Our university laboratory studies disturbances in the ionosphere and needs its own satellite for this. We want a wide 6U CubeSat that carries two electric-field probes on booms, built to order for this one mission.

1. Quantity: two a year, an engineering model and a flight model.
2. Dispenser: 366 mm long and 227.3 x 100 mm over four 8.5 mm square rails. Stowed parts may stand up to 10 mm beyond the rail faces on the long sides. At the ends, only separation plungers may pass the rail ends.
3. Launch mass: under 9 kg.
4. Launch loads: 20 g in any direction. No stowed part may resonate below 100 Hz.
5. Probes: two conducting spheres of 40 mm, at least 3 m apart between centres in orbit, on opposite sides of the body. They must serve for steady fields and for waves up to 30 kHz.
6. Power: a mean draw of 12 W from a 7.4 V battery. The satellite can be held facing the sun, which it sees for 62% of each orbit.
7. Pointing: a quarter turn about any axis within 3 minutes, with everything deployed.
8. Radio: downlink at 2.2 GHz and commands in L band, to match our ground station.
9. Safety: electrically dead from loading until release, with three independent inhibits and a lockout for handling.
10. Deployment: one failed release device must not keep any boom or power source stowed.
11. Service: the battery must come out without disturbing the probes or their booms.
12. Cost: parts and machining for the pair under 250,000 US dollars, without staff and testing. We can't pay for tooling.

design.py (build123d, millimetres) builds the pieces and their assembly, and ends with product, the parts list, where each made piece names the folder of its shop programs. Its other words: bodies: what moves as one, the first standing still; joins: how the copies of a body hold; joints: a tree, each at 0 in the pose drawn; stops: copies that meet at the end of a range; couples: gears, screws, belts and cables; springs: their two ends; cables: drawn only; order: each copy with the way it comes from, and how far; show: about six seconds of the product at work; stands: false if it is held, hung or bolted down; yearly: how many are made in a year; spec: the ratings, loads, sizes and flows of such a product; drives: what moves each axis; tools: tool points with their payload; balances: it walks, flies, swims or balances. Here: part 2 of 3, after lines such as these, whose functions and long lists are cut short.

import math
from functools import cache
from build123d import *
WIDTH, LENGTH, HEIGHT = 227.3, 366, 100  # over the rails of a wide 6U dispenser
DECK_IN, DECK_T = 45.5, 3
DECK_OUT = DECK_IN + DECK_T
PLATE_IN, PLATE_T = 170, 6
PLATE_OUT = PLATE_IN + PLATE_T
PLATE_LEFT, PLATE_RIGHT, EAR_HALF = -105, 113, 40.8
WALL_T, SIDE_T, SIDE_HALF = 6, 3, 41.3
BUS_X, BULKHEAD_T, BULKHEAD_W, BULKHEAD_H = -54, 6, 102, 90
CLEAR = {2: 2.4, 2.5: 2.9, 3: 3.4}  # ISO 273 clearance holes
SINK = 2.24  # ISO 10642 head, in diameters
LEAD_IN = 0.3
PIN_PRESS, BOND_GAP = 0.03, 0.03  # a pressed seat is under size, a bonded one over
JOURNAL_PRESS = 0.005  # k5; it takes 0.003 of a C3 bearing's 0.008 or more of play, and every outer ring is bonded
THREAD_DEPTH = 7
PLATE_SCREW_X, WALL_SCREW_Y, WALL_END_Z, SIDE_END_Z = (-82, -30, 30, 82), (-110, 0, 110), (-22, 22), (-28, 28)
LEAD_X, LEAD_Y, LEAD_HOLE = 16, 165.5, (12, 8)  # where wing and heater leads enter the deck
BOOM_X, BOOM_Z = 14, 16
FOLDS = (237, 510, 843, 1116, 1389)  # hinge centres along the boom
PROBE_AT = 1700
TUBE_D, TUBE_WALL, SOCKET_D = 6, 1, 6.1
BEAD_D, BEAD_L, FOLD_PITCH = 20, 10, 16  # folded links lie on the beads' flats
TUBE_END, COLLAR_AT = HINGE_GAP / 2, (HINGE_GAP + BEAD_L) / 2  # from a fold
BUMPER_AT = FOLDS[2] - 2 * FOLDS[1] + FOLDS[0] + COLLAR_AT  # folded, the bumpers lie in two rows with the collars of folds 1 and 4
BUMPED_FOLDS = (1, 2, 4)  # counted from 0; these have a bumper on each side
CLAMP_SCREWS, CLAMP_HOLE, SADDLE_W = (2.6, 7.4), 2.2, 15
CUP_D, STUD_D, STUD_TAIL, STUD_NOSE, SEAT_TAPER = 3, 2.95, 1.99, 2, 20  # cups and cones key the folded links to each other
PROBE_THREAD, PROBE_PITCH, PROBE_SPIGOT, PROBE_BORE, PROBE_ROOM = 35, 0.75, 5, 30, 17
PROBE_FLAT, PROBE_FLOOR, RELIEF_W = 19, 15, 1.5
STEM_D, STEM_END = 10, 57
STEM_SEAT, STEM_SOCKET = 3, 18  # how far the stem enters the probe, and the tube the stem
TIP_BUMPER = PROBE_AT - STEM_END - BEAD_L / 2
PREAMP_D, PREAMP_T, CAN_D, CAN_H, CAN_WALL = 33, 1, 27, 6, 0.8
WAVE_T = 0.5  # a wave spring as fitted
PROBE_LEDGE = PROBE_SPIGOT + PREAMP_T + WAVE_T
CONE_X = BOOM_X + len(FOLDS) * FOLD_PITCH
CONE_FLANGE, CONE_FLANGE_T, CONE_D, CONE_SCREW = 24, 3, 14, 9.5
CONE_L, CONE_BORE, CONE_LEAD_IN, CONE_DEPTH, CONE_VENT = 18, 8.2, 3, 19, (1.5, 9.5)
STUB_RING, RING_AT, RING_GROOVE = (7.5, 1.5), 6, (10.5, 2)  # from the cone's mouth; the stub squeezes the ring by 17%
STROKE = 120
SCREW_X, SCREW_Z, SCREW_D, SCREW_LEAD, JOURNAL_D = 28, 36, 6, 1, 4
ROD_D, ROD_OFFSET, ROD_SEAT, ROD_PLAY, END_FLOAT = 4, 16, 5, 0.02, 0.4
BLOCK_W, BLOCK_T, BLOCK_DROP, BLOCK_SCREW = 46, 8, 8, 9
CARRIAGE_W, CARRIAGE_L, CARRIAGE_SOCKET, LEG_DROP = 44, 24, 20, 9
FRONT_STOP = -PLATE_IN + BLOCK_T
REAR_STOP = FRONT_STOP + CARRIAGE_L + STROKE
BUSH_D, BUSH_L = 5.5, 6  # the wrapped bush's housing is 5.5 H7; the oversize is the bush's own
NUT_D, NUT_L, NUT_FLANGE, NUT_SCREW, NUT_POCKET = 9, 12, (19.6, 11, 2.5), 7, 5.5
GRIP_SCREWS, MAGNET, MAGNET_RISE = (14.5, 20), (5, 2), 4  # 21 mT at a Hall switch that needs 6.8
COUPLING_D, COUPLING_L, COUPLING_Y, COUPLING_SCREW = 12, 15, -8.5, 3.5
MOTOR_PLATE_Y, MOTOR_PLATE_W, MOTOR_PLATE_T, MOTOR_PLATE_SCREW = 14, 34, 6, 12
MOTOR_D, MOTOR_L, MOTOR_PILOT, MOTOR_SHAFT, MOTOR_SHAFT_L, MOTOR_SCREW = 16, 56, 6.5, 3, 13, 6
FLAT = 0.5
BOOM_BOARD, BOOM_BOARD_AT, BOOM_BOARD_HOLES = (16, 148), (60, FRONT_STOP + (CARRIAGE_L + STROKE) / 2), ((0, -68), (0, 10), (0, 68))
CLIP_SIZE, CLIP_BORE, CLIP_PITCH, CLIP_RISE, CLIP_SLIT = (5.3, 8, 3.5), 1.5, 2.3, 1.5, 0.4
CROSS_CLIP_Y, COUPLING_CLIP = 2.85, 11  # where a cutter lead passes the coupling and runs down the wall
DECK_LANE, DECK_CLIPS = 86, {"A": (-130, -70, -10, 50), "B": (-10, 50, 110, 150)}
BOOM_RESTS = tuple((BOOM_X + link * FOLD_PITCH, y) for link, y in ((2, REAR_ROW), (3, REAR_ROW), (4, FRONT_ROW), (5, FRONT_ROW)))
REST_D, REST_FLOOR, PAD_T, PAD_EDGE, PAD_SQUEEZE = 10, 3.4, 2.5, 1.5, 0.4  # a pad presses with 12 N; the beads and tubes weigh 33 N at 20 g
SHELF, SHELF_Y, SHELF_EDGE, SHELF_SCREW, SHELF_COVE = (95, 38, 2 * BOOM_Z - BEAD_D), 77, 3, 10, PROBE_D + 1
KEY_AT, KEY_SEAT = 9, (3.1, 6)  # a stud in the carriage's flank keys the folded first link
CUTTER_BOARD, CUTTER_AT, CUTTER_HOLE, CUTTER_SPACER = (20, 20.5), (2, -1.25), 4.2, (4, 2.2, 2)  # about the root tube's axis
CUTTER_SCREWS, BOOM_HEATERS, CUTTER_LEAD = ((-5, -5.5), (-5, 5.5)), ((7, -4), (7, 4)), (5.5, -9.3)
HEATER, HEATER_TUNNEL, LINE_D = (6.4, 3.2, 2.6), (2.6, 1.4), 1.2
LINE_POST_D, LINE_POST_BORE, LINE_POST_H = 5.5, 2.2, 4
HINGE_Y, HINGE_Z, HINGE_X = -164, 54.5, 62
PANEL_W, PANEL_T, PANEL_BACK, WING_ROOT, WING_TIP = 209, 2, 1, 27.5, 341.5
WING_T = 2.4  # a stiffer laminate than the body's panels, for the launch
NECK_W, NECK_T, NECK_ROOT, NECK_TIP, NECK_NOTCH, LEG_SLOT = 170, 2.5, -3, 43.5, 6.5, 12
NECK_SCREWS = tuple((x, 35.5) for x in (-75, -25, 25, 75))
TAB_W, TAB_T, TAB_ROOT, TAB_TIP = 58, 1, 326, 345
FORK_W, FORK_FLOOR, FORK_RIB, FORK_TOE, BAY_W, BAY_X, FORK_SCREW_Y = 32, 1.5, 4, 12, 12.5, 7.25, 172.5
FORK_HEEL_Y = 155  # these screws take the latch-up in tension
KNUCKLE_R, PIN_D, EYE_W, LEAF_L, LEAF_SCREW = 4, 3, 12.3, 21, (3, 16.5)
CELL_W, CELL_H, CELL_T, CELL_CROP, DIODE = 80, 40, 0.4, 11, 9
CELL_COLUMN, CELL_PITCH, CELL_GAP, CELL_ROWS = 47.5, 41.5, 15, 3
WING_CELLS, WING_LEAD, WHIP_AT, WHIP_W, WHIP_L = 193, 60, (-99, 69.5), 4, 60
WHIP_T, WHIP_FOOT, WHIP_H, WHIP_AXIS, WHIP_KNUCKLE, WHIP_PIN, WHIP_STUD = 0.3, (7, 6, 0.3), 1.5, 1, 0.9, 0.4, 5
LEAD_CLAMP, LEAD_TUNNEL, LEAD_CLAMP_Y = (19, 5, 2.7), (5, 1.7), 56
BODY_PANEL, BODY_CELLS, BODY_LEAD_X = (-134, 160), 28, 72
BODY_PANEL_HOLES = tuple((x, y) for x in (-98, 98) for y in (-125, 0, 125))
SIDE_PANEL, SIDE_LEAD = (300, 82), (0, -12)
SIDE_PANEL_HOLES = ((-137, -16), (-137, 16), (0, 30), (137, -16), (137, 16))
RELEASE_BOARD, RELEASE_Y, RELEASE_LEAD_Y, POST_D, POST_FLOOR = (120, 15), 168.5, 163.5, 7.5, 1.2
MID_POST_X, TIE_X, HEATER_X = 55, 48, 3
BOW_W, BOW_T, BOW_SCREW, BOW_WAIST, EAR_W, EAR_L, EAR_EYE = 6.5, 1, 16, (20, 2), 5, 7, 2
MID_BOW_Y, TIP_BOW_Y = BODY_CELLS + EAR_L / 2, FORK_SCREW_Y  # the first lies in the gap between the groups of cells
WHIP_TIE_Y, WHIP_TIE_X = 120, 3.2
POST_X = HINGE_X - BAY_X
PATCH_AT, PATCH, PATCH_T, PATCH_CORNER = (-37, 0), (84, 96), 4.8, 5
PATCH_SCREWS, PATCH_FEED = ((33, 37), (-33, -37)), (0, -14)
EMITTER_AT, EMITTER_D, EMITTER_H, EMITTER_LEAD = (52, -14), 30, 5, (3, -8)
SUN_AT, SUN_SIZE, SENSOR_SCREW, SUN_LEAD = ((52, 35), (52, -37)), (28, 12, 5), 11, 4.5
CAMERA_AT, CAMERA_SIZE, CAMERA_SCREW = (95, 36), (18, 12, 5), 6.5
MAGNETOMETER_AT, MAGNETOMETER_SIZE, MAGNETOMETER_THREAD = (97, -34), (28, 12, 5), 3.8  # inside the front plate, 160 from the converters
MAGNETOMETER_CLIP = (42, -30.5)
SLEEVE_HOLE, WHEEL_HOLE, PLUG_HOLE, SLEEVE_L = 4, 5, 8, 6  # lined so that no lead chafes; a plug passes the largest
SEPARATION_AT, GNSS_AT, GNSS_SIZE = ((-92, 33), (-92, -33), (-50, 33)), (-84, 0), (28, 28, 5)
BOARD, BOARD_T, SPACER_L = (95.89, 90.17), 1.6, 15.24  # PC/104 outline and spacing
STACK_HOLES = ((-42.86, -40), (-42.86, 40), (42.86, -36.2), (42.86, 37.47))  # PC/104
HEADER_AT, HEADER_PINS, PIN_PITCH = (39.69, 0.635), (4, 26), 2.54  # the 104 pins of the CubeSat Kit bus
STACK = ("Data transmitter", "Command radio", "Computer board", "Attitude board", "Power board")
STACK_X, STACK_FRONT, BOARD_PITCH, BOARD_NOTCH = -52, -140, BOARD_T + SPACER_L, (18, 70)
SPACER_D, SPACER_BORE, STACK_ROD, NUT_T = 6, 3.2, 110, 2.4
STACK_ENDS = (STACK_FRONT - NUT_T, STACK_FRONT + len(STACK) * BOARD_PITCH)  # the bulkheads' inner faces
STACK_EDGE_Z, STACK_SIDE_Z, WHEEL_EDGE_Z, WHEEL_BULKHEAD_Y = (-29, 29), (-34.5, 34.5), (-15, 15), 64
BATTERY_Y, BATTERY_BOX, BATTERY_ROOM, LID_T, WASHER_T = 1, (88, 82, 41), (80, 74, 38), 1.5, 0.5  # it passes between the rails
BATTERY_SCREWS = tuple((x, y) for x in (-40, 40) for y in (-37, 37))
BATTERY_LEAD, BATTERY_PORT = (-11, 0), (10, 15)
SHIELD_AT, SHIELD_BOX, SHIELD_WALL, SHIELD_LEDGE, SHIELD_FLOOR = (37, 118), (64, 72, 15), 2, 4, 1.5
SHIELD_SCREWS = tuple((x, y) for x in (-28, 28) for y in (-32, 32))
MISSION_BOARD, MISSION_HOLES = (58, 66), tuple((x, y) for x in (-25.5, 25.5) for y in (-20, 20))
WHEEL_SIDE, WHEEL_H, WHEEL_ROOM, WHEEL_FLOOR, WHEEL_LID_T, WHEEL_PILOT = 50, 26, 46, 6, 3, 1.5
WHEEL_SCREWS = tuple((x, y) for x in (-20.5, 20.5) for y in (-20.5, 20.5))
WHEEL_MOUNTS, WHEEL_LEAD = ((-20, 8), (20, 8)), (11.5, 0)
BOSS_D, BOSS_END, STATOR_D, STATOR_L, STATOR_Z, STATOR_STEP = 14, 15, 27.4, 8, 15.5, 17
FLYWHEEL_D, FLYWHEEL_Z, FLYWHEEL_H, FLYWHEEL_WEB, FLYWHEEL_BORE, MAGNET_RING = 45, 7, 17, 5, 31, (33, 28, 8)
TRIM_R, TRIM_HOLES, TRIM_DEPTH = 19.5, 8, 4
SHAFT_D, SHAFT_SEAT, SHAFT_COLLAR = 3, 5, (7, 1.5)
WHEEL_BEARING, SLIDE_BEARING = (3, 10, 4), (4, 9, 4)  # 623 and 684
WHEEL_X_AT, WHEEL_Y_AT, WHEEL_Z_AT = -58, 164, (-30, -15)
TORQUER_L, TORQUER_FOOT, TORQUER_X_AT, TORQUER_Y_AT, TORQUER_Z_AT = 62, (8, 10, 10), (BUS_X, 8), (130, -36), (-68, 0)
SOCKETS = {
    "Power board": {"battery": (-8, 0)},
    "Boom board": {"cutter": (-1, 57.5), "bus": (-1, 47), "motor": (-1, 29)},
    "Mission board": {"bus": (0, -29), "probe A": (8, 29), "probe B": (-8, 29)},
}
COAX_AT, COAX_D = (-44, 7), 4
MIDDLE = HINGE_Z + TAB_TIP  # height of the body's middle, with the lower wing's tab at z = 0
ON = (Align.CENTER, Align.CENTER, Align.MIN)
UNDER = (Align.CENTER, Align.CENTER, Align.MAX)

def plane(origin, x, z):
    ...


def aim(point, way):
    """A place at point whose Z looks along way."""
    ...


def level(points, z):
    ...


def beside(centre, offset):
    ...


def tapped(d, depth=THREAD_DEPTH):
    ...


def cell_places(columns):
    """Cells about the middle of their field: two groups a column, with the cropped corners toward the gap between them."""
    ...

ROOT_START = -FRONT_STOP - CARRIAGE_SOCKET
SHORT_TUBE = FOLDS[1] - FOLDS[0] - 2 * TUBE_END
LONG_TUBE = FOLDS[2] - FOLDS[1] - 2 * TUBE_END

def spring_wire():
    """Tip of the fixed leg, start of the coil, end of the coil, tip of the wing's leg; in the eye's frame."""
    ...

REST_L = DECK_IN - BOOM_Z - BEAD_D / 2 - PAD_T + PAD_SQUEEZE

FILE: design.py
def make_whip_base():
    """The hinge's torsion spring lies inside the knuckle and isn't drawn"""
    w, l, t = WHIP_FOOT
    with BuildPart() as base:
        Box(w, l, WHIP_H, align=ON)
        with BuildSketch(Plane.YZ):
            step, lip = WHIP_AXIS - WHIP_KNUCKLE / 2 - 0.03, WHIP_AXIS - WHIP_T / 2
            Polygon((-l / 2, t), (WHIP_T / 2, t), (WHIP_T / 2, step), (l / 3, step), (l / 3, lip), (l / 2, lip), (l / 2, WHIP_H), (-l / 2, WHIP_H), align=None)
            with Locations((0, WHIP_AXIS)):
                Circle(WHIP_PIN / 2, mode=Mode.SUBTRACT)
        extrude(amount=WHIP_W / 2 + 0.05, both=True, mode=Mode.SUBTRACT)
        Cylinder(2.5 / 2, WHIP_STUD, align=UNDER)
    return base.part


def make_whip_antenna():
    """A flat blade that lies along the wing's edge for launch; upright, its tail meets the step in the base."""
    with BuildPart() as whip:
        with BuildSketch(Plane.YZ):
            with Locations((0, WHIP_FOOT[2] + 0.05)):
                Rectangle(WHIP_T, WHIP_L, align=(Align.CENTER, Align.MIN))
            with Locations((0, WHIP_AXIS)):
                Circle(WHIP_KNUCKLE / 2)
                Circle(WHIP_PIN / 2 + 0.02, mode=Mode.SUBTRACT)
        extrude(amount=WHIP_W / 2, both=True)
        fillet(whip.edges().filter_by(Axis.Y).group_by(Axis.Z)[-1], 1.5)
    return whip.part


# Circuit boards, bare

def board(size, holes, d, thickness=BOARD_T, centre=(0, 0), corner=2, line=()):
    with BuildPart() as part:
        with BuildSketch():
            with Locations(centre):
                RectangleRounded(*size, corner)
        extrude(amount=thickness)
        with Locations(holes):
            Hole(d / 2)
        for spot in line:
            with Locations(spot):
                Hole(LINE_D / 2)
    return part.part


def make_wing_panel():
    """Y = 0 is the middle of its field of cells."""
    holes, line = ([(x, y - WING_CELLS) for x, y in spots] for spots in ((*NECK_SCREWS, WHIP_AT), TIP_TIE + MID_TIE + WHIP_TIE))
    return board((PANEL_W, WING_TIP - WING_ROOT), holes, 2.7, WING_T, (0, (WING_ROOT + WING_TIP) / 2 - WING_CELLS), 1, line)


def make_body_panel():
    return board((PANEL_W, BODY_PANEL[1] - BODY_PANEL[0]), [(x, y - BODY_CELLS) for x, y in (*BODY_PANEL_HOLES, *MID_POSTS, *MID_BOW)], 2.7, PANEL_T, (0, sum(BODY_PANEL) / 2 - BODY_CELLS))


def make_side_panel():
    return board(SIDE_PANEL, SIDE_PANEL_HOLES, 2.7, PANEL_T)


def make_release_board():
    return board(RELEASE_BOARD, [(x, y - RELEASE_Y) for x, y in TIP_POSTS + TIP_BOW], 2.7, PANEL_T)


def make_boom_board():
    return board(BOOM_BOARD, BOOM_BOARD_HOLES, 2.7)


def make_cutter_board():
    with BuildPart() as part:
        add(board(CUTTER_BOARD, CUTTER_SCREWS, 2.2, centre=CUTTER_AT, corner=1))
        Hole(CUTTER_HOLE / 2)
    return part.part


def make_mission_board():
    with BuildPart() as part:
        with BuildSketch() as outline:
            Rectangle(*MISSION_BOARD)
            chamfer(outline.vertices(), 9)
        extrude(amount=BOARD_T)
        with Locations(MISSION_HOLES):
            Hole(2.2 / 2)
    return part.part


def make_preamplifier():
    with BuildPart() as part:
        Cylinder(PREAMP_D / 2, PREAMP_T, align=ON)
    return part.part


def stack_board():
    """PC/104 outline, with a notch for the harness."""
    with BuildPart() as part:
        with BuildSketch():
            RectangleRounded(*BOARD, 2)
            with Locations((-BOARD[0] / 2, 0)):
                RectangleRounded(2 * BOARD_NOTCH[0], BOARD_NOTCH[1], 2, mode=Mode.SUBTRACT)
        extrude(amount=BOARD_T)
        with Locations(STACK_HOLES):
            Hole(SPACER_BORE / 2)
    return part.part


def make_power_board():
    return stack_board()


def make_attitude_board():
    return stack_board()


def make_computer_board():
    return stack_board()


def make_radio():
    """A plain PC/104 card with its shield, and a coaxial jack that faces the edge."""
    with BuildPart() as radio:
        add(board(BOARD, STACK_HOLES, SPACER_BORE))
        with BuildSketch(Plane.XY.offset(BOARD_T)):
            with Locations((-3, 0)):
                RectangleRounded(70, 72, 3)
        extrude(amount=9)
        with Locations(aim((*COAX_AT, BOARD_T + COAX_D / 2 + 0.2), (1, 0, 0))):
            Cylinder(COAX_D / 2, 7, align=ON)
    return radio.part


def make_stack_header():
    """Its tails pass through its own board into the next header, and are clipped on the first card; they aren't drawn"""
    with BuildPart() as header:
        Box(HEADER_PINS[0] * PIN_PITCH, HEADER_PINS[1] * PIN_PITCH, SPACER_L, align=ON)
    return header.part


def make_stack_spacer():
    """The last four are faced to suit the boards' thickness; all are drawn alike"""
    return ring(SPACER_D, SPACER_BORE, SPACER_L)


# Battery and mission shield

def make_battery_box():
    with BuildPart() as box:
        with BuildSketch():
            RectangleRounded(*BATTERY_BOX[:2], 2)
        extrude(amount=BATTERY_BOX[2])
        with BuildSketch(Plane.XY.offset(BATTERY_BOX[2])):
            RectangleRounded(*BATTERY_ROOM[:2], 8)
        extrude(amount=-BATTERY_ROOM[2], mode=Mode.SUBTRACT)
        with Locations(BATTERY_SCREWS):
            Hole(CLEAR[3] / 2)
    return box.part


def make_battery_lid():
    with BuildPart() as lid:
        with BuildSketch():
            RectangleRounded(*BATTERY_BOX[:2], 2)
            with Locations(BATTERY_LEAD):
                RectangleRounded(*BATTERY_PORT, 2, mode=Mode.SUBTRACT)
            with Locations(BATTERY_SCREWS):
                Circle(CLEAR[3] / 2, mode=Mode.SUBTRACT)
        extrude(amount=LID_T)
    return lid.part


def make_battery_pack():
    """Eight 18650 cells between two tab boards, with a heater mat on each side."""
    cell, length, pitch, depth = 18.4, 65, 18.6, BATTERY_ROOM[2]
    with BuildPart() as pack:
        with BuildSketch(Plane.YZ):
            with Locations((0, depth / 2)), GridLocations(pitch, pitch, 4, 2):
                Circle(cell / 2)
        extrude(amount=length / 2, both=True)
        with GridLocations(length + 2, 1, 2, 1):
            Box(2, 4 * pitch, depth, align=ON)
        with Locations((0, 0, 0), (0, 0, depth - 0.4)):
            Box(length, 3 * pitch, 0.4, align=ON)
    return pack.part


def make_shield_box():
    w, l, h = SHIELD_BOX
    with BuildPart() as box:
        with BuildSketch():
            RectangleRounded(w, l, 2)
        extrude(amount=h)
        with BuildSketch(Plane.XY.offset(h)) as room:
            Rectangle(w - 2 * SHIELD_WALL, l - 2 * SHIELD_WALL)
            chamfer(room.vertices(), 9)
            fillet(room.vertices(), 4)
        extrude(amount=SHIELD_LEDGE - h, mode=Mode.SUBTRACT)
        with BuildSketch(Plane.XY.offset(SHIELD_LEDGE)):
            RectangleRounded(w - 20, l - 8, 6)
        extrude(amount=SHIELD_FLOOR - SHIELD_LEDGE, mode=Mode.SUBTRACT)
        with Locations([(x, math.copysign(l / 2, y), SHIELD_LEDGE + BOARD_T) for x, y in SOCKETS["Mission board"].values()]):
            Box(8, 3 * SHIELD_WALL, h, align=ON, mode=Mode.SUBTRACT)
        with Locations(level(SHIELD_SCREWS, h), [aim((x, y, 0), (0, 0, -1)) for x, y in SHIELD_SCREWS]):
            add(tapped(2.5, 5.8), mode=Mode.SUBTRACT)
        with Locations(MISSION_HOLES):
            Hole(2 / 2)
    return box.part


def make_shield_lid():
    with BuildPart() as lid:
        with BuildSketch():
            RectangleRounded(*SHIELD_BOX[:2], 2)
            with Locations(SHIELD_SCREWS):
                Circle(CLEAR[2.5] / 2, mode=Mode.SUBTRACT)
        extrude(amount=LID_T)
    return lid.part


def make_emitter_supply():
    with BuildPart() as unit:
        with BuildSketch():
            RectangleRounded(*SHIELD_BOX[:2], 3)
        extrude(amount=SHIELD_BOX[2])
        with Locations([aim((x, y, 0), (0, 0, -1)) for x, y in SHIELD_SCREWS]):
            Hole(2.5 / 2, THREAD_DEPTH)
    return unit.part


# Reaction wheel: 47e-6 kg m2, 30 mN m s at 6000 rpm

def make_wheel_housing():
    _, outside, width = WHEEL_BEARING
    with BuildPart() as housing:
        with BuildSketch():
            RectangleRounded(WHEEL_SIDE, WHEEL_SIDE, 2)
        extrude(amount=WHEEL_H)
        with Locations((0, 0, WHEEL_H)):
            CounterSinkHole(WHEEL_ROOM / 2, WHEEL_ROOM / 2 + LEAD_IN, WHEEL_H - WHEEL_FLOOR, counter_sink_angle=90)
            Hole(outside / 2 - 1)
        with Locations((0, 0, WHEEL_FLOOR)):
            CounterSinkHole((outside + BOND_GAP) / 2, outside / 2 + LEAD_IN, width, counter_sink_angle=90)
        with Locations(level(WHEEL_SCREWS, WHEEL_H)):
            add(tapped(2.5), mode=Mode.SUBTRACT)
        with Locations([aim((x, -WHEEL_SIDE / 2, z), (0, -1, 0)) for x, z in WHEEL_MOUNTS]):
            add(tapped(3), mode=Mode.SUBTRACT)
    return housing.part


def make_wheel_lid():
    """Carries the stator and the upper bearing; in the housing's frame."""
    _, outside, width = WHEEL_BEARING
    with BuildPart() as lid:
        with BuildSketch(Plane.XY.offset(WHEEL_H)):
            RectangleRounded(WHEEL_SIDE, WHEEL_SIDE, 2)
        extrude(amount=WHEEL_LID_T)
        with Locations((0, 0, WHEEL_H)):
            Cylinder((WHEEL_ROOM - 0.04) / 2, WHEEL_PILOT, align=UNDER)
            Cylinder(STATOR_STEP / 2, WHEEL_H - STATOR_Z - STATOR_L, align=UNDER)
            Cylinder((BOSS_D - 0.06) / 2, WHEEL_H - BOSS_END, align=UNDER)
        chamfer([e for e in lid.edges().filter_by(GeomType.CIRCLE) if any(abs(e.radius - d / 2) < 0.1 and abs(e.center().Z - z) < 0.01 for d, z in ((WHEEL_ROOM, WHEEL_H - WHEEL_PILOT), (BOSS_D, BOSS_END)))], LEAD_IN)
        with Locations(aim((0, 0, BOSS_END), (0, 0, -1))):
            CounterSinkHole((outside + BOND_GAP) / 2, outside / 2 + LEAD_IN, width + WAVE_T, counter_sink_angle=90)
            Hole(outside / 2 - 1)
        with Locations(WHEEL_SCREWS):
            Hole(CLEAR[2.5] / 2)
        with Locations(WHEEL_LEAD):
            Hole(WHEEL_HOLE / 2)
    return lid.part


def make_flywheel():
    """The finished rotor is balanced to G2.5 (0.6 g mm) by trim screws of 1 g mm each in the rim's two faces."""
    with BuildPart() as wheel:
        Cylinder(FLYWHEEL_D / 2, FLYWHEEL_H, align=ON)
        chamfer(wheel.edges().filter_by(GeomType.CIRCLE), LEAD_IN)
        with Locations((0, 0, FLYWHEEL_H)):
            Hole(FLYWHEEL_BORE / 2, FLYWHEEL_H - FLYWHEEL_WEB)
            Hole(MAGNET_RING[0] / 2, FLYWHEEL_H + FLYWHEEL_Z - STATOR_Z)
            Cone(MAGNET_RING[0] / 2, MAGNET_RING[0] / 2 + LEAD_IN, LEAD_IN, align=UNDER, mode=Mode.SUBTRACT)
        with Locations((0, 0, FLYWHEEL_WEB)):
            CounterSinkHole(SHAFT_SEAT / 2, SHAFT_SEAT / 2 + LEAD_IN, counter_sink_angle=90)
        with Locations((0, 0, FLYWHEEL_H), Rot(180, 0, 0)), PolarLocations(TRIM_R, TRIM_HOLES):
            add(tapped(2, TRIM_DEPTH), mode=Mode.SUBTRACT)
    return wheel.part


def make_wheel_shaft():
    """The seat is 0.03 tight in the flywheel; in the housing's frame."""
    width = WHEEL_BEARING[2]
    with BuildPart() as shaft:
        with Locations((0, 0, WHEEL_FLOOR - width)):
            Cylinder((SHAFT_D + JOURNAL_PRESS) / 2, BOSS_END - WHEEL_FLOOR + 2 * width, align=ON)
        chamfer(shaft.edges().filter_by(GeomType.CIRCLE), LEAD_IN)
        with Locations((0, 0, WHEEL_FLOOR)):
            Cylinder((SHAFT_SEAT + 0.03) / 2, BOSS_END - WHEEL_FLOOR, align=ON)
        chamfer([e for e in shaft.edges().filter_by(GeomType.CIRCLE) if e.radius > SHAFT_D / 2 + 0.5 and abs(e.center().Z - WHEEL_FLOOR) < 0.01], LEAD_IN)
        with Locations((0, 0, FLYWHEEL_Z + FLYWHEEL_WEB)):
            Cylinder(SHAFT_COLLAR[0] / 2, SHAFT_COLLAR[1], align=ON)
    return shaft.part


def make_wheel_stator():
    """Fifteen wound teeth, with three Hall sensors between them."""
    with BuildPart() as stator:
        with BuildSketch():
            Circle(STATOR_D / 2)
            with PolarLocations(STATOR_D / 2, 15, 12):
                Rectangle(8, 1.2, mode=Mode.SUBTRACT)
            Circle(BOSS_D / 2, mode=Mode.SUBTRACT)
        extrude(amount=STATOR_L)
    return stator.part


def make_wheel_magnets():
    return ring(MAGNET_RING[0] - 0.06, *MAGNET_RING[1:])


def make_torque_rod():
    with BuildPart() as rod:
        with GridLocations(TORQUER_L, 1, 2, 1):
            Box(*TORQUER_FOOT, align=ON)
        with Locations((0, 0, TORQUER_FOOT[2] / 2)):
            Cylinder(4.5, TORQUER_L - TORQUER_FOOT[0], rotation=(0, 90, 0))
        with GridLocations(TORQUER_L, 1, 2, 1):
            Hole(CLEAR[2.5] / 2)
    return rod.part


# Fittings

def make_patch_antenna():
    with BuildPart() as part:
        with BuildSketch() as outline:
            Rectangle(*PATCH)
            chamfer(outline.vertices(), PATCH_CORNER)
            with Locations(PATCH_SCREWS):
                Circle(CLEAR[2.5] / 2, mode=Mode.SUBTRACT)
        extrude(amount=PATCH_T)
    return part.part


def fitting(size, screw, corner, window):
    """A flat sensor with a round window, held by two M2 screws."""
    with BuildPart() as part:
        with BuildSketch():
            RectangleRounded(*size[:2], corner)
        extrude(amount=size[2])
        with Locations((0, 0, size[2])):
            CounterSinkHole(window / 2, window / 2 + 0.6, 1, counter_sink_angle=90)
        with Locations(beside((0, 0), screw)):
            Hole(CLEAR[2] / 2)
    return part.part


def make_sun_sensor():
    return fitting(SUN_SIZE, SENSOR_SCREW, 5, 4)


def make_boom_camera():
    return fitting(CAMERA_SIZE, CAMERA_SCREW, 1, 5)


def make_magnetometer():
    with BuildPart() as part:
        with BuildSketch():
            RectangleRounded(*MAGNETOMETER_SIZE[:2], 1)
            with Locations(beside((0, 0), SENSOR_SCREW)):
                Circle(CLEAR[2] / 2, mode=Mode.SUBTRACT)
        extrude(amount=MAGNETOMETER_SIZE[2])
    return part.part


def make_navigation_antenna():
    return fitting(GNSS_SIZE, SENSOR_SCREW, 3, 2)


def make_electron_emitter():
    return fitting((EMITTER_D, EMITTER_D, EMITTER_H), SENSOR_SCREW, EMITTER_D / 2 - 0.1, 15)


def barrel(plunger, socket):
    """An M6 panel fitting with a hexagon; z = 0 is the plate's outside."""
    with BuildPart() as part:
        with BuildSketch():
            RegularPolygon(4, 6, major_radius=False)
        extrude(amount=3)
        Cylinder(3, PLATE_T, align=UNDER)
        Cylinder(2.4, PLATE_T + 4, align=UNDER)
        if plunger:
            Cylinder(1.5, plunger, align=ON)
        if socket:
            with Locations((0, 0, 3)):
                Hole(socket / 2, 6)
    return part.part


def make_separation_switch():
    return barrel(LENGTH / 2 - PLATE_OUT + 1.5, 0)


def make_flight_pin_switch():
    return barrel(0, 2.5)


def make_service_port():
    return barrel(0, 4)


# Standard parts

def ring(outside, bore, length):
    with BuildPart() as part:
        Cylinder(outside / 2, length, align=ON)
        Hole(bore / 2)
    return part.part


def pin(d, length, edge):
    with BuildPart() as part:
        Cylinder(d / 2, length, align=ON)
        chamfer(part.edges().filter_by(GeomType.CIRCLE), edge)
    return part.part


def o_ring(bore, cord):
    with BuildPart() as part:
        Torus((bore + cord) / 2, cord / 2)
    return part.part


def make_dog_screw():
    with BuildPart() as part:
        add(screw("ISO4026", 3, 4))
        with Locations((0, 0, -4)):
            Cylinder(STUD_TAIL / 2, TUBE_WALL, align=UNDER)
    return part.part


def make_stack_rod():
    with BuildPart() as rod:
        Cylinder(3 / 2, STACK_ROD, align=UNDER)
    return rod.part


def bearing_inner(size):
    bore, outside, width = size
    return ring(bore + 0.31 * (outside - bore), bore, width)


def bearing_outer(size):
    bore, outside, width = size
    with BuildPart() as part:
        Cylinder(outside / 2, width, align=ON)
        Hole((bore + 0.31 * (outside - bore)) / 2 + 0.03)
        with Locations((0, 0, width), Rot(180, 0, 0)):
            Hole(outside / 2 - 1, 0.3)
    return part.part


def nut(d, flats, height):
    with BuildPart() as part:
        with BuildSketch():
            RegularPolygon(flats / 2, 6, major_radius=False)
            Circle(d / 2, mode=Mode.SUBTRACT)
        extrude(amount=height)
    return part.part


def screw(standard, d, length):
    """Head above z = 0 (a countersunk head and a set screw below it), shank toward -z."""
    r, tip = d / 2, 0.12 * d
    head, top, key = {
        "ISO4762": ([(0.9 * d, 0), (0.9 * d, 0.9 * d), (0.8 * d, d)], d, 0.8 * d),
        "ISO7380": ([(0.94 * d, 0), (0.94 * d, 0.08 * d), (0.75 * d, 0.34 * d), (0.42 * d, 0.55 * d)], 0.55 * d, 0.62 * d),
        "ISO7045": ([(d, 0), (d, 0.36 * d), (0.6 * d, 0.8 * d)], 0.8 * d, 0.6 * d),
        "ISO10642": ([(SINK * r, 0)], 0, 0.65 * d),
        "ISO4026": ([], 0, 0.5 * d),
    }[standard]
    neck = (r, r - SINK * r if standard == "ISO10642" else 0)
    with BuildPart() as part:
        with BuildSketch(Plane.XZ):
            Polygon((0, -length), (r - tip, -length), (r, tip - length), neck, *head, (0, top), align=None)
        revolve()
        with BuildSketch(Plane.XY.offset(top)):
            RegularPolygon(key / 2, 6, major_radius=False)
        extrude(amount=-0.42 * d, mode=Mode.SUBTRACT)
    return part.part


# Hole patterns that two pieces share

FORK_SCREW_X = [s * HINGE_X + x for s in (-1, 1) for x in (-BAY_X, BAY_X)]
LEAF_SCREWS = [p for s in (-1, 1) for p in beside((s * (HINGE_X + BAY_X), LEAF_SCREW[1]), LEAF_SCREW[0])]
DRIVE_SCREWS = [p for y, x in ((FRONT_STOP - BLOCK_T / 2, BLOCK_SCREW), (REAR_STOP + BLOCK_T / 2, BLOCK_SCREW), (MOTOR_PLATE_Y - MOTOR_PLATE_T / 2, MOTOR_PLATE_SCREW)) for p in beside((SCREW_X, y), x)]
STACK_SCREW_Y = (STACK_ENDS[0] - BULKHEAD_T / 2, STACK_ENDS[1] + BULKHEAD_T / 2)
WHEEL_EDGE_SCREWS = [(WHEEL_BULKHEAD_Y - BULKHEAD_T / 2, z) for z in WHEEL_EDGE_Z]
BULKHEAD_SCREWS = [(y, z) for y in STACK_SCREW_Y for z in STACK_EDGE_Z] + WHEEL_EDGE_SCREWS
SIDE_SCREWS = [(y, z) for y in STACK_SCREW_Y for z in STACK_SIDE_Z] + WHEEL_EDGE_SCREWS + [(s * (PLATE_IN + PLATE_T / 2), z) for s in (-1, 1) for z in SIDE_END_Z]
SHELF_SCREWS = [p for y in (-SHELF_Y, SHELF_Y) for p in beside((y, 0), SHELF_SCREW)]
MID_POSTS, TIP_POSTS = beside((0, BODY_CELLS), MID_POST_X), beside((0, FORK_SCREW_Y), POST_X)
MID_BOW, TIP_BOW = (beside((0, y), BOW_SCREW) for y in (MID_BOW_Y, TIP_BOW_Y))
MID_TIE, TIP_TIE = (beside((0, y - EAR_L - HINGE_Y), TIE_X) for y in (MID_BOW_Y, TIP_BOW_Y))
MID_HEATERS, TIP_HEATERS = (beside((0, y - EAR_L), HEATER_X) for y in (MID_BOW_Y - BODY_CELLS, TIP_BOW_Y - RELEASE_Y))
WHIP_TIE = beside((WHIP_AT[0], WHIP_TIE_Y), WHIP_TIE_X)
WALL_BATTERY_SCREWS = [(BATTERY_Y + y, z) for y, z in BATTERY_SCREWS]

WALL_WHEEL_SCREWS = [(WHEEL_Y_AT - up, across) for across, up in WHEEL_MOUNTS]
BULKHEAD_WHEEL_SCREWS = [(WHEEL_X_AT - up, across) for across, up in WHEEL_MOUNTS] + [(WHEEL_Z_AT[0] + across, WHEEL_Z_AT[1] + up) for across, up in WHEEL_MOUNTS]
FRONT_LEADS = {
    "patch": (PATCH_AT[0] + PATCH_FEED[0], PATCH_AT[1] + PATCH_FEED[1]),
    "emitter": (EMITTER_AT[0] + EMITTER_LEAD[0], EMITTER_AT[1] + EMITTER_LEAD[1]),
    "sun 1": (SUN_AT[0][0] + SUN_LEAD, SUN_AT[0][1]),
    "sun 2": (SUN_AT[1][0] + SUN_LEAD, SUN_AT[1][1]),
    "camera": CAMERA_AT,
}


# Where every copy sits, what it moves with, and the order in which it goes in

FLIP, ROLL = Rot(180, 0, 0), Rot(0, 180, 0)  # boom A to boom B; upper wing to lower wing
HOME = Location()
UP, DOWN = (0, 0, 1), (0, 0, -1)
PLACES, BODIES, JOINS, JOINTS, STOPS, SPRINGS, COUPLES, DRIVES, TOOLS = {}, {"frame": []}, [], [], [], [], [], [], []


def point(at, *xyz):
    """A point of the frame at, in the product's coordinates."""
    return [round(v, 3) for v in (Pos(0, 0, MIDDLE) * at * Pos(*xyz)).position]


def way(at, xyz):
    return [round(v, 6) for v in (at * Pos(*xyz)).position - at.position]


def place(piece, spots, body="frame"):
    """Adds copies of a piece, and gives their names."""
    spots = spots if isinstance(spots, list) else [spots]
    known = PLACES.setdefault(piece, [])
    names = [f"{piece}-{len(known) + k + 1}" for k in range(len(spots))]
    known += [Pos(0, 0, MIDDLE) * spot for spot in spots]
    BODIES.setdefault(body, []).extend(names)
    return names


def put(names, at=HOME, side=UP, travel=30):
    return {"put": names, "from": way(at, side), "travel": travel}


def fasten(piece, at, spots, z, body="frame", side=UP):
    """Places screws on the face z of a frame, and gives their step."""
    turn = HOME if side == UP else FLIP
    return put(place(piece, [at * Pos(x, y, z) * turn for x, y in spots], body), at, side, 20)


def join(names, other, how):
    JOINS.extend([name, other[0], how] for name in names)
    return names


def group(name, steps, at=HOME, side=UP, travel=60):
    return [{"group": name, "steps": steps}, put(["@" + name], at, side, travel)]


def facing(x, y, z):
    """A frame whose Z looks to the front."""
    return plane((x, y, z), (1, 0, 0), (0, -1, 0))


def bearing(size, at, body, seat, shaft):
    outer, inner = place(f"Bearing {size} outer", at), place(f"Bearing {size} inner", at, body)
    return join(outer, seat, "glue") + join(inner, shaft, "press")


def clip_step(at, spots, base, side=UP):
    """Bonds cable clips on a face; each spot is x, y and the clip's turn from the frame's Y."""
    turn = HOME if side == UP else FLIP
    return put(join(place("Cable clip", [at * Pos(x, y) * Rot(0, 0, angle) * turn for x, y, angle in spots]), base, "glue"), at, side, 10)


WALL = plane((-WALL_T / 2, 0, 0), (0, 1, 0), (1, 0, 0))
SIDE = plane((PLATE_LEFT, 0, 0), (0, 1, 0), (-1, 0, 0))
FRONT = facing(0, -PLATE_IN, 0)
DECK = Pos(0, 0, DECK_IN)
WING = facing(0, HINGE_Y, HINGE_Z)
BOOM = facing(BOOM_X, 0, BOOM_Z)
SHIELD = Pos(*SHIELD_AT, DECK_IN) * ROLL
BATTERY = plane((-WALL_T / 2 - WASHER_T, BATTERY_Y, 0), (0, 1, 0), (-1, 0, 0))
WHEEL_Y = WHEEL_BULKHEAD_Y + WHEEL_SIDE / 2
WHEELS = {
    "X": plane((WHEEL_X_AT, WHEEL_Y, 0), (0, 0, 1), (-1, 0, 0)),
    "Y": plane((-(WALL_T + WHEEL_SIDE) / 2, WHEEL_Y_AT, 0), (0, 0, 1), (0, -1, 0)),
    "Z": Pos(WHEEL_Z_AT[0], WHEEL_Y, WHEEL_Z_AT[1]),
}
BOARDS = {name: plane((STACK_X, STACK_FRONT + k * BOARD_PITCH, 0), (1, 0, 0), (0, 1, 0)) for k, name in enumerate(STACK)}
BOARDS["Boom board"] = Pos(*BOOM_BOARD_AT, DECK_IN - WASHER_T) * ROLL
BOARDS["Cutter board"] = facing(BOOM_X, FRONT_STOP + CARRIAGE_L + CUTTER_SPACER[2], BOOM_Z) * FLIP
BOARDS["Mission board"] = SHIELD * Pos(0, 0, SHIELD_LEDGE)


def heater_step(at, spots, card, body="frame"):
    """Line heaters on a board's top, with their tunnels along x."""
    return put(join(place("Line heater", [at * Pos(*spot) * Rot(0, 0, 90) for spot in spots], body), card, "solder"), at)


def solar_steps(piece, at, cells, body="frame", thickness=PANEL_T):
    panel = place(piece, at, body)
    spots = [at * Pos(0, 0, thickness) * cell for cell in cells]
    return panel, [
        put(panel),
        put(join(place("Solar cell", spots, body), panel, "glue"), at, travel=5),
        put(join(place("Bypass diode", [spot * Pos(-CELL_W / 2, -CELL_H / 2) for spot in spots], body), panel, "solder"), at, travel=5),
    ]


def stack_steps():
    first, (front, rear) = BOARDS[STACK[0]], STACK_ENDS
    steps = [
        put(place("Stack bulkhead", first * Pos(BUS_X - STACK_X, 0, front - BULKHEAD_T - STACK_FRONT))),
        put(place("Stack rod", [first * Pos(x, y, (front + rear + STACK_ROD) / 2 - STACK_FRONT) for x, y in STACK_HOLES]), first, travel=STACK_ROD),
        fasten("Nut M3", first, STACK_HOLES, -NUT_T - BULKHEAD_T, side=DOWN),
        put(place("Nut M3", [first * Pos(x, y, -NUT_T) for x, y in STACK_HOLES]), first, travel=STACK_ROD),
    ]
    for name in STACK:
        at = BOARDS[name]
        card = place(name, at)
        steps += group(name, [put(card), put(join(place("Stack header", at * Pos(*HEADER_AT, BOARD_T)), card, "solder"), at)], at, travel=STACK_ROD)
        steps.append(put(place("Stack spacer", [at * Pos(x, y, BOARD_T) for x, y in STACK_HOLES]), at, travel=STACK_ROD))
    steps.append(put(place("Stack bulkhead", first * Pos(BUS_X - STACK_X, 0, rear - STACK_FRONT)), first))
    steps.append(fasten("Nut M3", first, STACK_HOLES, rear - STACK_FRONT + BULKHEAD_T))
    return steps


def battery_steps():
    """Its four screws face the side wall, so it comes out with only that wall off."""
    box = place("Battery box", BATTERY)
    pack = join(place("Battery pack", BATTERY * Pos(0, 0, BATTERY_BOX[2] - BATTERY_ROOM[2]) * Rot(0, 0, 90)), box, "glue")
    return [
        fasten("Washer M3", BATTERY, BATTERY_SCREWS, -WASHER_T),
        *group("battery", [put(box), put(pack, BATTERY, travel=45)], BATTERY),
        put(place("Battery lid", BATTERY * Pos(0, 0, BATTERY_BOX[2])), BATTERY),
        put(place("Cap screw M3x50", [BATTERY * Pos(x, y, BATTERY_BOX[2] + LID_T) for x, y in BATTERY_SCREWS]), BATTERY, travel=52),
    ]


def wheel_steps(axis):
    at, body = WHEELS[axis], f"wheel {axis}"
    housing, lid, shaft = place("Wheel housing", at), place("Wheel lid", at), place("Wheel shaft", at, body)
    flywheel = join(place("Flywheel", at * Pos(0, 0, FLYWHEEL_Z), body), shaft, "press")
    magnets = join(place("Wheel magnets", at * Pos(0, 0, STATOR_Z), body), flywheel, "glue")
    stator = join(place("Wheel stator", at * Pos(0, 0, STATOR_Z)), lid, "glue")
    lower = bearing(623, at * Pos(0, 0, WHEEL_FLOOR - WHEEL_BEARING[2]), body, housing, shaft)
    upper = bearing(623, at * Pos(0, 0, BOSS_END), body, lid, shaft)  # bonded while the wave spring preloads it
    trim = [fasten("Set screw M2x3", at, [(TRIM_R, 0)], z, body, side) for z, side in ((FLYWHEEL_Z + FLYWHEEL_H, UP), (FLYWHEEL_Z, DOWN))]  # as many as the balancing asks for; one a face is drawn
    preload = place("Wave spring", at * Pos(0, 0, BOSS_END + WHEEL_BEARING[2]))
    JOINTS.append({"name": body, "type": "hinge", "on": "frame", "moves": body, "at": point(at, 0, 0, FLYWHEEL_Z), "axis": way(at, UP)})
    DRIVES.append({"joint": body, "by": stator + magnets, "rated": 0.002, "peak": 0.006, "speed": 36000, "brake": False})
    return [
        put(housing),
        put(lower, at),
        *group(f"rotor {axis}", [put(flywheel), put(shaft, at), put(magnets, at), *trim, put(upper, at)], at),
        put(preload, at),
        *group(f"stator {axis}", [put(lid), put(stator, at, DOWN), put(join(place("Wheel grommet", at * Pos(*WHEEL_LEAD, WHEEL_H - WHEEL_PILOT)), lid, "glue"), at)], at),
        fasten("Button screw M2.5x8", at, WHEEL_SCREWS, WHEEL_H + WHEEL_LID_T),
    ]


def torquer_steps(at):
    return [put(place("Torque rod", at), at), fasten("Cap screw M2.5x14", at, beside((0, 0), TORQUER_L / 2), TORQUER_FOOT[2])]


def wheel_deck_steps():
    at = facing(0, WHEEL_BULKHEAD_Y, 0)
    return [
        put(place("Wheel bulkhead", at * Pos(BUS_X, 0))),
        *group("wheel X", wheel_steps("X"), at, DOWN),
        *group("wheel Z", wheel_steps("Z"), at, DOWN),
        fasten("Sunk screw M3x12", at, BULKHEAD_WHEEL_SCREWS, BULKHEAD_T),
        *torquer_steps(at * Pos(*TORQUER_X_AT, BULKHEAD_T)),
    ]


def plate_steps(piece, at, leads, sensors, barrels):
    cone, plate = (CONE_X, -BOOM_Z), place(piece, at)
    seat = at * Pos(*cone, PLATE_T)
    steps = [put(plate), put(join(place("Plate grommet", [at * Pos(*spot) for spot in leads]), plate, "glue"), at)]
    steps += group(f"cone of {piece}", [put(place("Probe cone", seat)), put(place("Stub ring", seat * Pos(0, 0, RING_AT - CONE_L)), at, DOWN, 10)], at)
    steps.append(fasten("Button screw M2.5x8", at, beside(cone, CONE_SCREW), PLATE_T + CONE_FLANGE_T))
    if at is FRONT:
        steps += [
            fasten("Magnetometer", at, [MAGNETOMETER_AT], 0, side=DOWN),
            fasten("Pan screw M2x8", at, beside(MAGNETOMETER_AT, SENSOR_SCREW), -MAGNETOMETER_SIZE[2], side=DOWN),
            clip_step(at, [(MAGNETOMETER_CLIP[0], MAGNETOMETER_CLIP[1] - CLIP_PITCH / 2, 90)], plate, DOWN),
        ]
    for name, spot, offset in sensors:
        steps += [put(place(name, at * Pos(*spot, PLATE_T)), at), fasten("Pan screw M2x10", at, beside(spot, offset), PLATE_T + SUN_SIZE[2])]
    return steps + [put(place(name, at * Pos(*spot, PLATE_T)), at) for name, spot in barrels]


def slide_steps(side, turn):
    """Carriage, lead screw and gearmotor, on the inside of a deck."""
    moving, turning, name = f"carriage {side}", f"lead screw {side}", f"boom {side} slide"
    back = lambda y: turn * plane((SCREW_X, y, SCREW_Z), (-1, 0, 0), (0, 1, 0))
    fore = lambda y: turn * facing(SCREW_X, y, SCREW_Z)
    at, width = fore(FRONT_STOP + CARRIAGE_L), SLIDE_BEARING[2]
    carriage, lead = place("Carriage", at, moving), place("Lead screw", back(FRONT_STOP), turning)
    lead_nut = place("Lead nut", at * Pos(0, 0, CARRIAGE_L - NUT_POCKET), moving)
    blocks = [place("End block", back(FRONT_STOP)), place("End block", fore(REAR_STOP))]
    bushes = [join(place("Slide bush", [at * Pos(x, 0, z) for x in (-ROD_OFFSET, ROD_OFFSET)], moving), carriage, "press") for z in (0, CARRIAGE_L - BUSH_L)]
    bearings = [bearing(684, end * Pos(0, 0, -width), turning, block, lead) for end, block in zip((back(FRONT_STOP), fore(REAR_STOP)), blocks)]
    rods = join(place("Guide rod", [back(FRONT_STOP - ROD_SEAT) * Pos(x, 0) for x in (-ROD_OFFSET, ROD_OFFSET)]), blocks[0], "glue")
    join(rods, blocks[1], "glue")  # both cure with the blocks screwed to the deck and the carriage running free
    card = turn * BOARDS["Cutter board"]
    cutter = place("Cutter board", card, moving)
    motor = fore(MOTOR_PLATE_Y)
    case, output = place("Gearmotor", motor), place("Gearmotor shaft", motor * Rot(0, 0, 180), turning)
    coupling = back(COUPLING_Y)
    JOINTS.append({"name": name, "type": "slide", "on": "frame", "moves": moving, "at": point(at, 0, 0, CARRIAGE_L / 2), "axis": way(at, DOWN), "range": [0, STROKE]})
    JOINTS.append({"name": turning, "type": "hinge", "on": "frame", "moves": turning, "at": point(at, 0, 0, 0), "axis": way(at, UP)})
    COUPLES.append({"follows": turning, "drive": name, "ratio": 360 / SCREW_LEAD, "between": lead + lead_nut, "unit": True})
    STOPS.extend({"joint": name, "at": end, "between": carriage + block} for end, block in zip((0, STROKE), blocks))
    DRIVES.append({"joint": name, "by": case + output, "rated": 35, "peak": 70, "speed": 8.5, "brake": True})  # 25 N mm at 510 rpm; unpowered, the brake holds 200 N for launch
    sliding = [
        put(carriage), put(bushes[0], at, DOWN), put(bushes[1], at), put(lead_nut, at),
        fasten("Cap screw M2.5x8", at, beside((0, 0), NUT_SCREW), CARRIAGE_L - NUT_POCKET + NUT_FLANGE[2], moving),
        put(join(place("Magnet", at * aim((CARRIAGE_W / 2 - MAGNET[1], MAGNET_RISE, CARRIAGE_L / 2), (1, 0, 0)), moving), carriage, "glue"), at, (1, 0, 0), 5),
        put(join(place("Lead sleeve", at * Pos(BOOM_X - SCREW_X, BOOM_Z - SCREW_Z, CARRIAGE_L - CARRIAGE_SOCKET - SLEEVE_L - CUTTER_SPACER[2]), moving), carriage, "glue"), at, DOWN, 8),
        put(join(place("Bead stud", at * aim((BOOM_X - SCREW_X + FOLD_PITCH - TUBE_D / 2, BOOM_Z - SCREW_Z, KEY_AT), (1, 0, 0)), moving), carriage, "glue"), at, (1, 0, 0), 15),
        fasten("Board spacer", card, CUTTER_SCREWS, -CUTTER_SPACER[2], moving),
        *group(f"cutter {side}", [put(cutter), heater_step(card * Pos(0, 0, BOARD_T), BOOM_HEATERS, cutter, moving)], card),
        fasten("Line post", card, CUTTER_SCREWS, BOARD_T, moving),
        fasten("Pan screw M2x12", card, CUTTER_SCREWS, BOARD_T + LINE_POST_H, moving),
        put(lead, at, DOWN, 40),
    ]
    return [
        put(blocks[0]), put(bearings[0], at, DOWN), put(rods, at, DOWN),
        *group(moving, sliding, at, DOWN, 160),
        *group(f"rear block {side}", [put(blocks[1]), put(bearings[1], at)], at, DOWN),
        put(place("Coupling", coupling, turning), at, DOWN),
        *group(f"motor {side}", [put(case + output), put(place("Motor plate", motor), motor), fasten("Sunk screw M2x10", motor, beside((0, 0), MOTOR_SCREW), MOTOR_PLATE_T)], at, DOWN),
        put(place("Set screw M3x4", [coupling * aim((d / 2 - FLAT + 4, 0, z), (1, 0, 0)) for d, z in ((JOURNAL_D, COUPLING_SCREW), (MOTOR_SHAFT, COUPLING_L - COUPLING_SCREW))], turning), coupling, (1, 0, 0), 10),
    ]


def shield_steps():
    at = BOARDS["Mission board"]
    return [
        put(place("Shield box", SHIELD)), put(place("Mission board", at), at), fasten("Pan screw M2x5", at, MISSION_HOLES, BOARD_T),
        put(place("Shield lid", SHIELD * Pos(0, 0, SHIELD_BOX[2])), at), fasten("Button screw M2.5x6", SHIELD, SHIELD_SCREWS, SHIELD_BOX[2] + LID_T),
    ]


def deck_steps(side, turn):
    at, card = turn * DECK, turn * BOARDS["Boom board"]
    deck, rests = place("Deck", at), fasten("Boom rest", at, BOOM_RESTS, 0, side=DOWN)
    pads = fasten("Rest pad", at, BOOM_RESTS, -REST_L, side=DOWN)
    for pad, rest in zip(pads["put"], rests["put"]):
        join([pad], [rest], "glue")
    return [
        put(deck),
        put(join(place("Deck grommet", [at * Pos(-LEAD_X, y) for y in (-LEAD_Y, LEAD_Y)]), deck, "glue"), at),
        clip_step(at, [(x, y, 90) for x, y in beside((SCREW_X, -CROSS_CLIP_Y), COUPLING_CLIP)] + [(DECK_LANE, y, 0) for y in DECK_CLIPS[side]], deck, DOWN),
        *group(f"slide {side}", slide_steps(side, turn), at, DOWN),
        fasten("Sunk screw M3x8", at, DRIVE_SCREWS, DECK_T),
        fasten("Washer M2.5", card, BOOM_BOARD_HOLES, -WASHER_T),
        put(place("Boom board", card), card),
        fasten("Steel washer", card, BOOM_BOARD_HOLES, BOARD_T),
        fasten("Button screw M2.5x5", card, BOOM_BOARD_HOLES, BOARD_T + WASHER_T),
        rests,
        fasten("Cap screw M2.5x6", at, BOOM_RESTS, -REST_FLOOR, side=DOWN),
        pads,
        *(group("mission box", shield_steps(), at, DOWN) if side == "A" else [put(place("Emitter supply", turn * SHIELD), at, DOWN)]),
        fasten("Sunk screw M2.5x8", at, [(SHIELD_AT[0] + x, SHIELD_AT[1] + y) for x, y in SHIELD_SCREWS], DECK_T),
    ]


def wing_steps(name, turn):
    """A body panel, a release board, and the wing that lies over them for launch.

    Tied at mid-span and at its tip, the wing bows under 0.5 at 20 g, and nothing on it stands over 9.5 above the rails (a 6U dispenser leaves 10)."""
    at, face = turn * WING, turn * Pos(0, 0, DECK_OUT)
    cells, front, top = cell_places((-CELL_COLUMN, CELL_COLUMN)), PANEL_BACK + WING_T, WASHER_T + PANEL_T
    posts, bows = TIP_POSTS + MID_POSTS, TIP_BOW + MID_BOW
    release = place("Release board", face * Pos(0, RELEASE_Y, WASHER_T))
    skin, covering = solar_steps("Body panel", face * Pos(0, BODY_CELLS, WASHER_T), cells)
    steps = [
        fasten("Washer M2.5", face, [*BODY_PANEL_HOLES, *posts], 0),
        fasten("Steel washer", face, bows, 0),
        *group(f"panel under {name}", [*covering, heater_step(face * Pos(0, BODY_CELLS, top), MID_HEATERS, skin)], face),
        *group(f"release of {name}", [put(release), heater_step(face * Pos(0, RELEASE_Y, top), TIP_HEATERS, release)], face),
        fasten("Button screw M2.5x5", face, BODY_PANEL_HOLES, top),
        fasten("Line spring", face, [(0, TIP_BOW_Y), (0, MID_BOW_Y)], top),
        fasten("Cap screw M2.5x6", face, bows, top + BOW_T),
        rest := fasten("Rest post", face, posts, top),
        fasten("Cap screw M2.5x6", face, posts, top + POST_FLOOR),
    ]
    panel, wing = solar_steps("Wing panel", at * Pos(0, WING_CELLS, PANEL_BACK), cells, name, WING_T)
    wing += [
        put(join(place("Wing tab", at * Pos(0, TAB_ROOT, front), name), panel, "glue"), at),
        put(join(place("Lead clamp", at * Pos(LEAD_X if turn is ROLL else -LEAD_X, LEAD_CLAMP_Y, PANEL_BACK), name), panel, "glue"), at, DOWN),
        put(place("Wing neck", at * Pos(0, 0, PANEL_BACK - NECK_T), name), at, DOWN),
        fasten("Button screw M2.5x5", at, NECK_SCREWS, front, name),
    ]
    if turn is ROLL:
        foot = at * Pos(*WHIP_AT, front)
        whip = place("Whip base", foot, name) + place("Whip antenna", foot, "whip")
        wing += [put(whip, at), fasten("Nut M2.5", at, [WHIP_AT], PANEL_BACK, name, DOWN)]
        JOINTS.append({"name": "whip", "type": "hinge", "on": name, "moves": "whip", "at": point(foot, 0, 0, WHIP_AXIS), "axis": way(at, (-1, 0, 0)), "range": [0, 90], "holds_by": whip})
    along = lambda x: turn * plane((x, HINGE_Y, HINGE_Z), (0, 1, 0), (1, 0, 0))
    eyes = place("Hinge eye", [along(s * (HINGE_X + BAY_X)) for s in (-1, 1)], name)
    forks = place("Hinge fork", [face * Pos(s * HINGE_X, HINGE_Y) for s in (-1, 1)])
    springs = place("Wing spring", [along(s * POST_X) for s in (-1, 1)])
    foot, _, _, tip = spring_wire()
    for s, fork, eye, spring in zip((-1, 1), forks, eyes, springs):
        pivot = join(place("Hinge pin", along(s * HINGE_X - FORK_W / 2)), [fork], "press")
        wing += group(f"hinge on {fork}", [put([fork]), put([eye], face), put([spring], face), put(pivot, turn, (1, 0, 0), FORK_W + 2)], at, DOWN)
        SPRINGS.append({"copy": spring, "from": ["frame", point(along(s * POST_X), *foot)], "to": [name, point(along(s * POST_X), *tip)]})
    wing.append(fasten("Button screw M2.5x5", at, LEAF_SCREWS, PANEL_BACK, name))
    JOINTS.append({"name": name, "type": "hinge", "on": "frame", "moves": name, "at": point(at, 0, 0, 0), "axis": way(at, (-1, 0, 0)), "range": [0, 90]})
    STOPS.extend([{"joint": name, "at": 0, "between": [eyes[0], forks[0]]}, {"joint": name, "at": 90, "between": panel + rest["put"][:1]}])
    feet = [fasten(screw, face, [(x, -y) for x in FORK_SCREW_X], FORK_FLOOR) for screw, y in (("Button screw M2.5x4", FORK_SCREW_Y), ("Sunk screw M2x4", FORK_HEEL_Y))]
    return [*steps, *group(name, wing, face), *feet]


FOLD_CLEARS = ({2: 90}, {1: 60, 3: 90}, {4: 90}, {5: 90}, {4: 165})


def links(side):
    return [f"carriage {side}"] + [f"link {side}{k + 1}" for k in range(len(FOLDS))]


def boom_steps(side, turn):
    """The beads are bonded with conductive epoxy, and the probe's stem with one that conducts heat."""
    at, bodies = turn * BOOM, links(side)
    starts = [Pos(0, 0, ROOT_START)] + [Pos(0, 0, fold + TUBE_END) for fold in FOLDS]
    starts[3] *= Pos(0, 0, SHORT_TUBE) * FLIP  # this link's bumper is at its inner end
    pieces = ["Root tube", "Short tube", "Long tube", "Short tube", "Short tube", "Tip tube"]
    tubes = [place(piece, at * start, body) for piece, start, body in zip(pieces, starts, bodies)]
    built = [[put(names)] for names in tubes]

    def stud(link, bead, spot, z, s=1):
        flat = spot * aim((s * FOLD_PITCH / 2, 0, z), (s, 0, 0))
        return put(join(place("Bead stud", flat, bodies[link]), bead, "glue"), flat, travel=10)

    beads = [(k + (s > 0), FOLDS[k] + s * BUMPER_AT, -s) for k in BUMPED_FOLDS for s in (-1, 1)] + [(len(FOLDS), TIP_BUMPER, -1)]
    for link, z, s in sorted(beads):
        bumper = join(place("Bumper", at * Pos(0, 0, z - BEAD_L / 2), bodies[link]), tubes[link], "glue")
        built[link] += [put(bumper, at, travel=LONG_TUBE), stud(link, bumper, at, z, s)]
    hinges = []
    for k, fold in enumerate(FOLDS):
        hinge = at * Pos(0, 0, fold) * Rot(0, 0, 180 * k)
        ends = [(k, hinge * FLIP * Pos(0, 0, TUBE_END)), (k + 1, hinge * Pos(0, 0, TUBE_END))]
        collars, clamps = [], []
        for link, end in ends:
            collars += join(place("Collar", end, bodies[link]), tubes[link], "glue")
            built[link] += [put(collars[-1:], end, DOWN), put(join(place("Lead sleeve", end, bodies[link]), tubes[link], "glue"), end, DOWN, 8)]
            screws = [end * aim((-FOLD_PITCH / 2, 0, z), (-1, 0, 0)) for z in CLAMP_SCREWS]
            clamps.append([put(place("Saddle", end, bodies[link]), end, (-1, 0, 0), 10), put(place("Sunk screw M2x6", screws, bodies[link]), end, (-1, 0, 0), 12)])
        built[k].append(stud(k, collars[:1], ends[0][1], CLAMP_SCREWS[1]))
        tape, name = place("Tape spring", hinge, bodies[k]), f"boom {side} fold {k + 1}"
        hinges.append((hinge, tape, join(place("Damping foil", hinge, bodies[k]), tape, "glue"), clamps))
        clear = {f"boom {side} fold {other}": angle for other, angle in FOLD_CLEARS[k].items()}
        # A fold has no pin: the tape bends into a loop, springs it open and holds it straight. It turns here about one axis, and its tape stays straight
        JOINTS.append({"name": name, "type": "hinge", "on": bodies[k], "moves": bodies[k + 1], "at": point(hinge, FOLD_PITCH / 2, 0, 0), "axis": way(hinge, (0, 1, 0)),
                       "range": [0, 180], "flexes": tape[0], "after": clear})
        STOPS.append({"joint": name, "at": 180, "between": collars})
    centre, tip = at * Pos(0, 0, PROBE_AT), bodies[-1]
    stem, base = join(place("Probe stem", centre * Pos(0, 0, -STEM_END), tip), tubes[-1], "glue"), place("Probe base", centre, tip)
    sleeve = join(place("Lead sleeve", centre * Pos(0, 0, STEM_SEAT - PROBE_FLAT), tip), base, "glue")
    preamplifier = place("Preamplifier", centre * Pos(0, 0, -PROBE_SPIGOT - PREAMP_T), tip)
    can = join(place("Guard can", centre * Pos(0, 0, -PROBE_SPIGOT), tip), preamplifier, "solder")
    cap = place("Probe cap", centre, tip)
    contact = place("Probe spring", centre * Pos(0, 0, -PROBE_LEDGE), tip)  # presses the preamplifier's land on the cap
    built[-1] += [put(stem, at), put(join(base, stem, "glue"), at), put(sleeve, at), put(contact, at), *group(f"preamplifier {side}", [put(preamplifier), put(can, at)], at), put(cap, at)]
    TOOLS.append({"on": cap[0], "at": point(centre, 0, 0, 0), "payload_kg": 0.01})
    steps = built[0]
    for k, (hinge, tape, foil, clamps) in enumerate(hinges):
        steps += [put(tape, hinge, (-1, 0, 0), 10), *clamps[0], *group(bodies[k + 1], built[k + 1], hinge, (1, 0, 0), 30), *clamps[1], put(foil, hinge, (-1, 0, 0), 10)]
    grip, dog = (turn * aim((BOOM_X + FOLD_PITCH / 2 - inset, FRONT_STOP + CARRIAGE_L - z, BOOM_Z), (1, 0, 0)) for z, inset in zip(GRIP_SCREWS, (0, TUBE_WALL)))
    return [*group(f"boom {side}", steps, at), put(place("Dog screw", dog, bodies[0]) + place("Set screw M3x5", grip, bodies[0]), turn, (1, 0, 0), 15)]
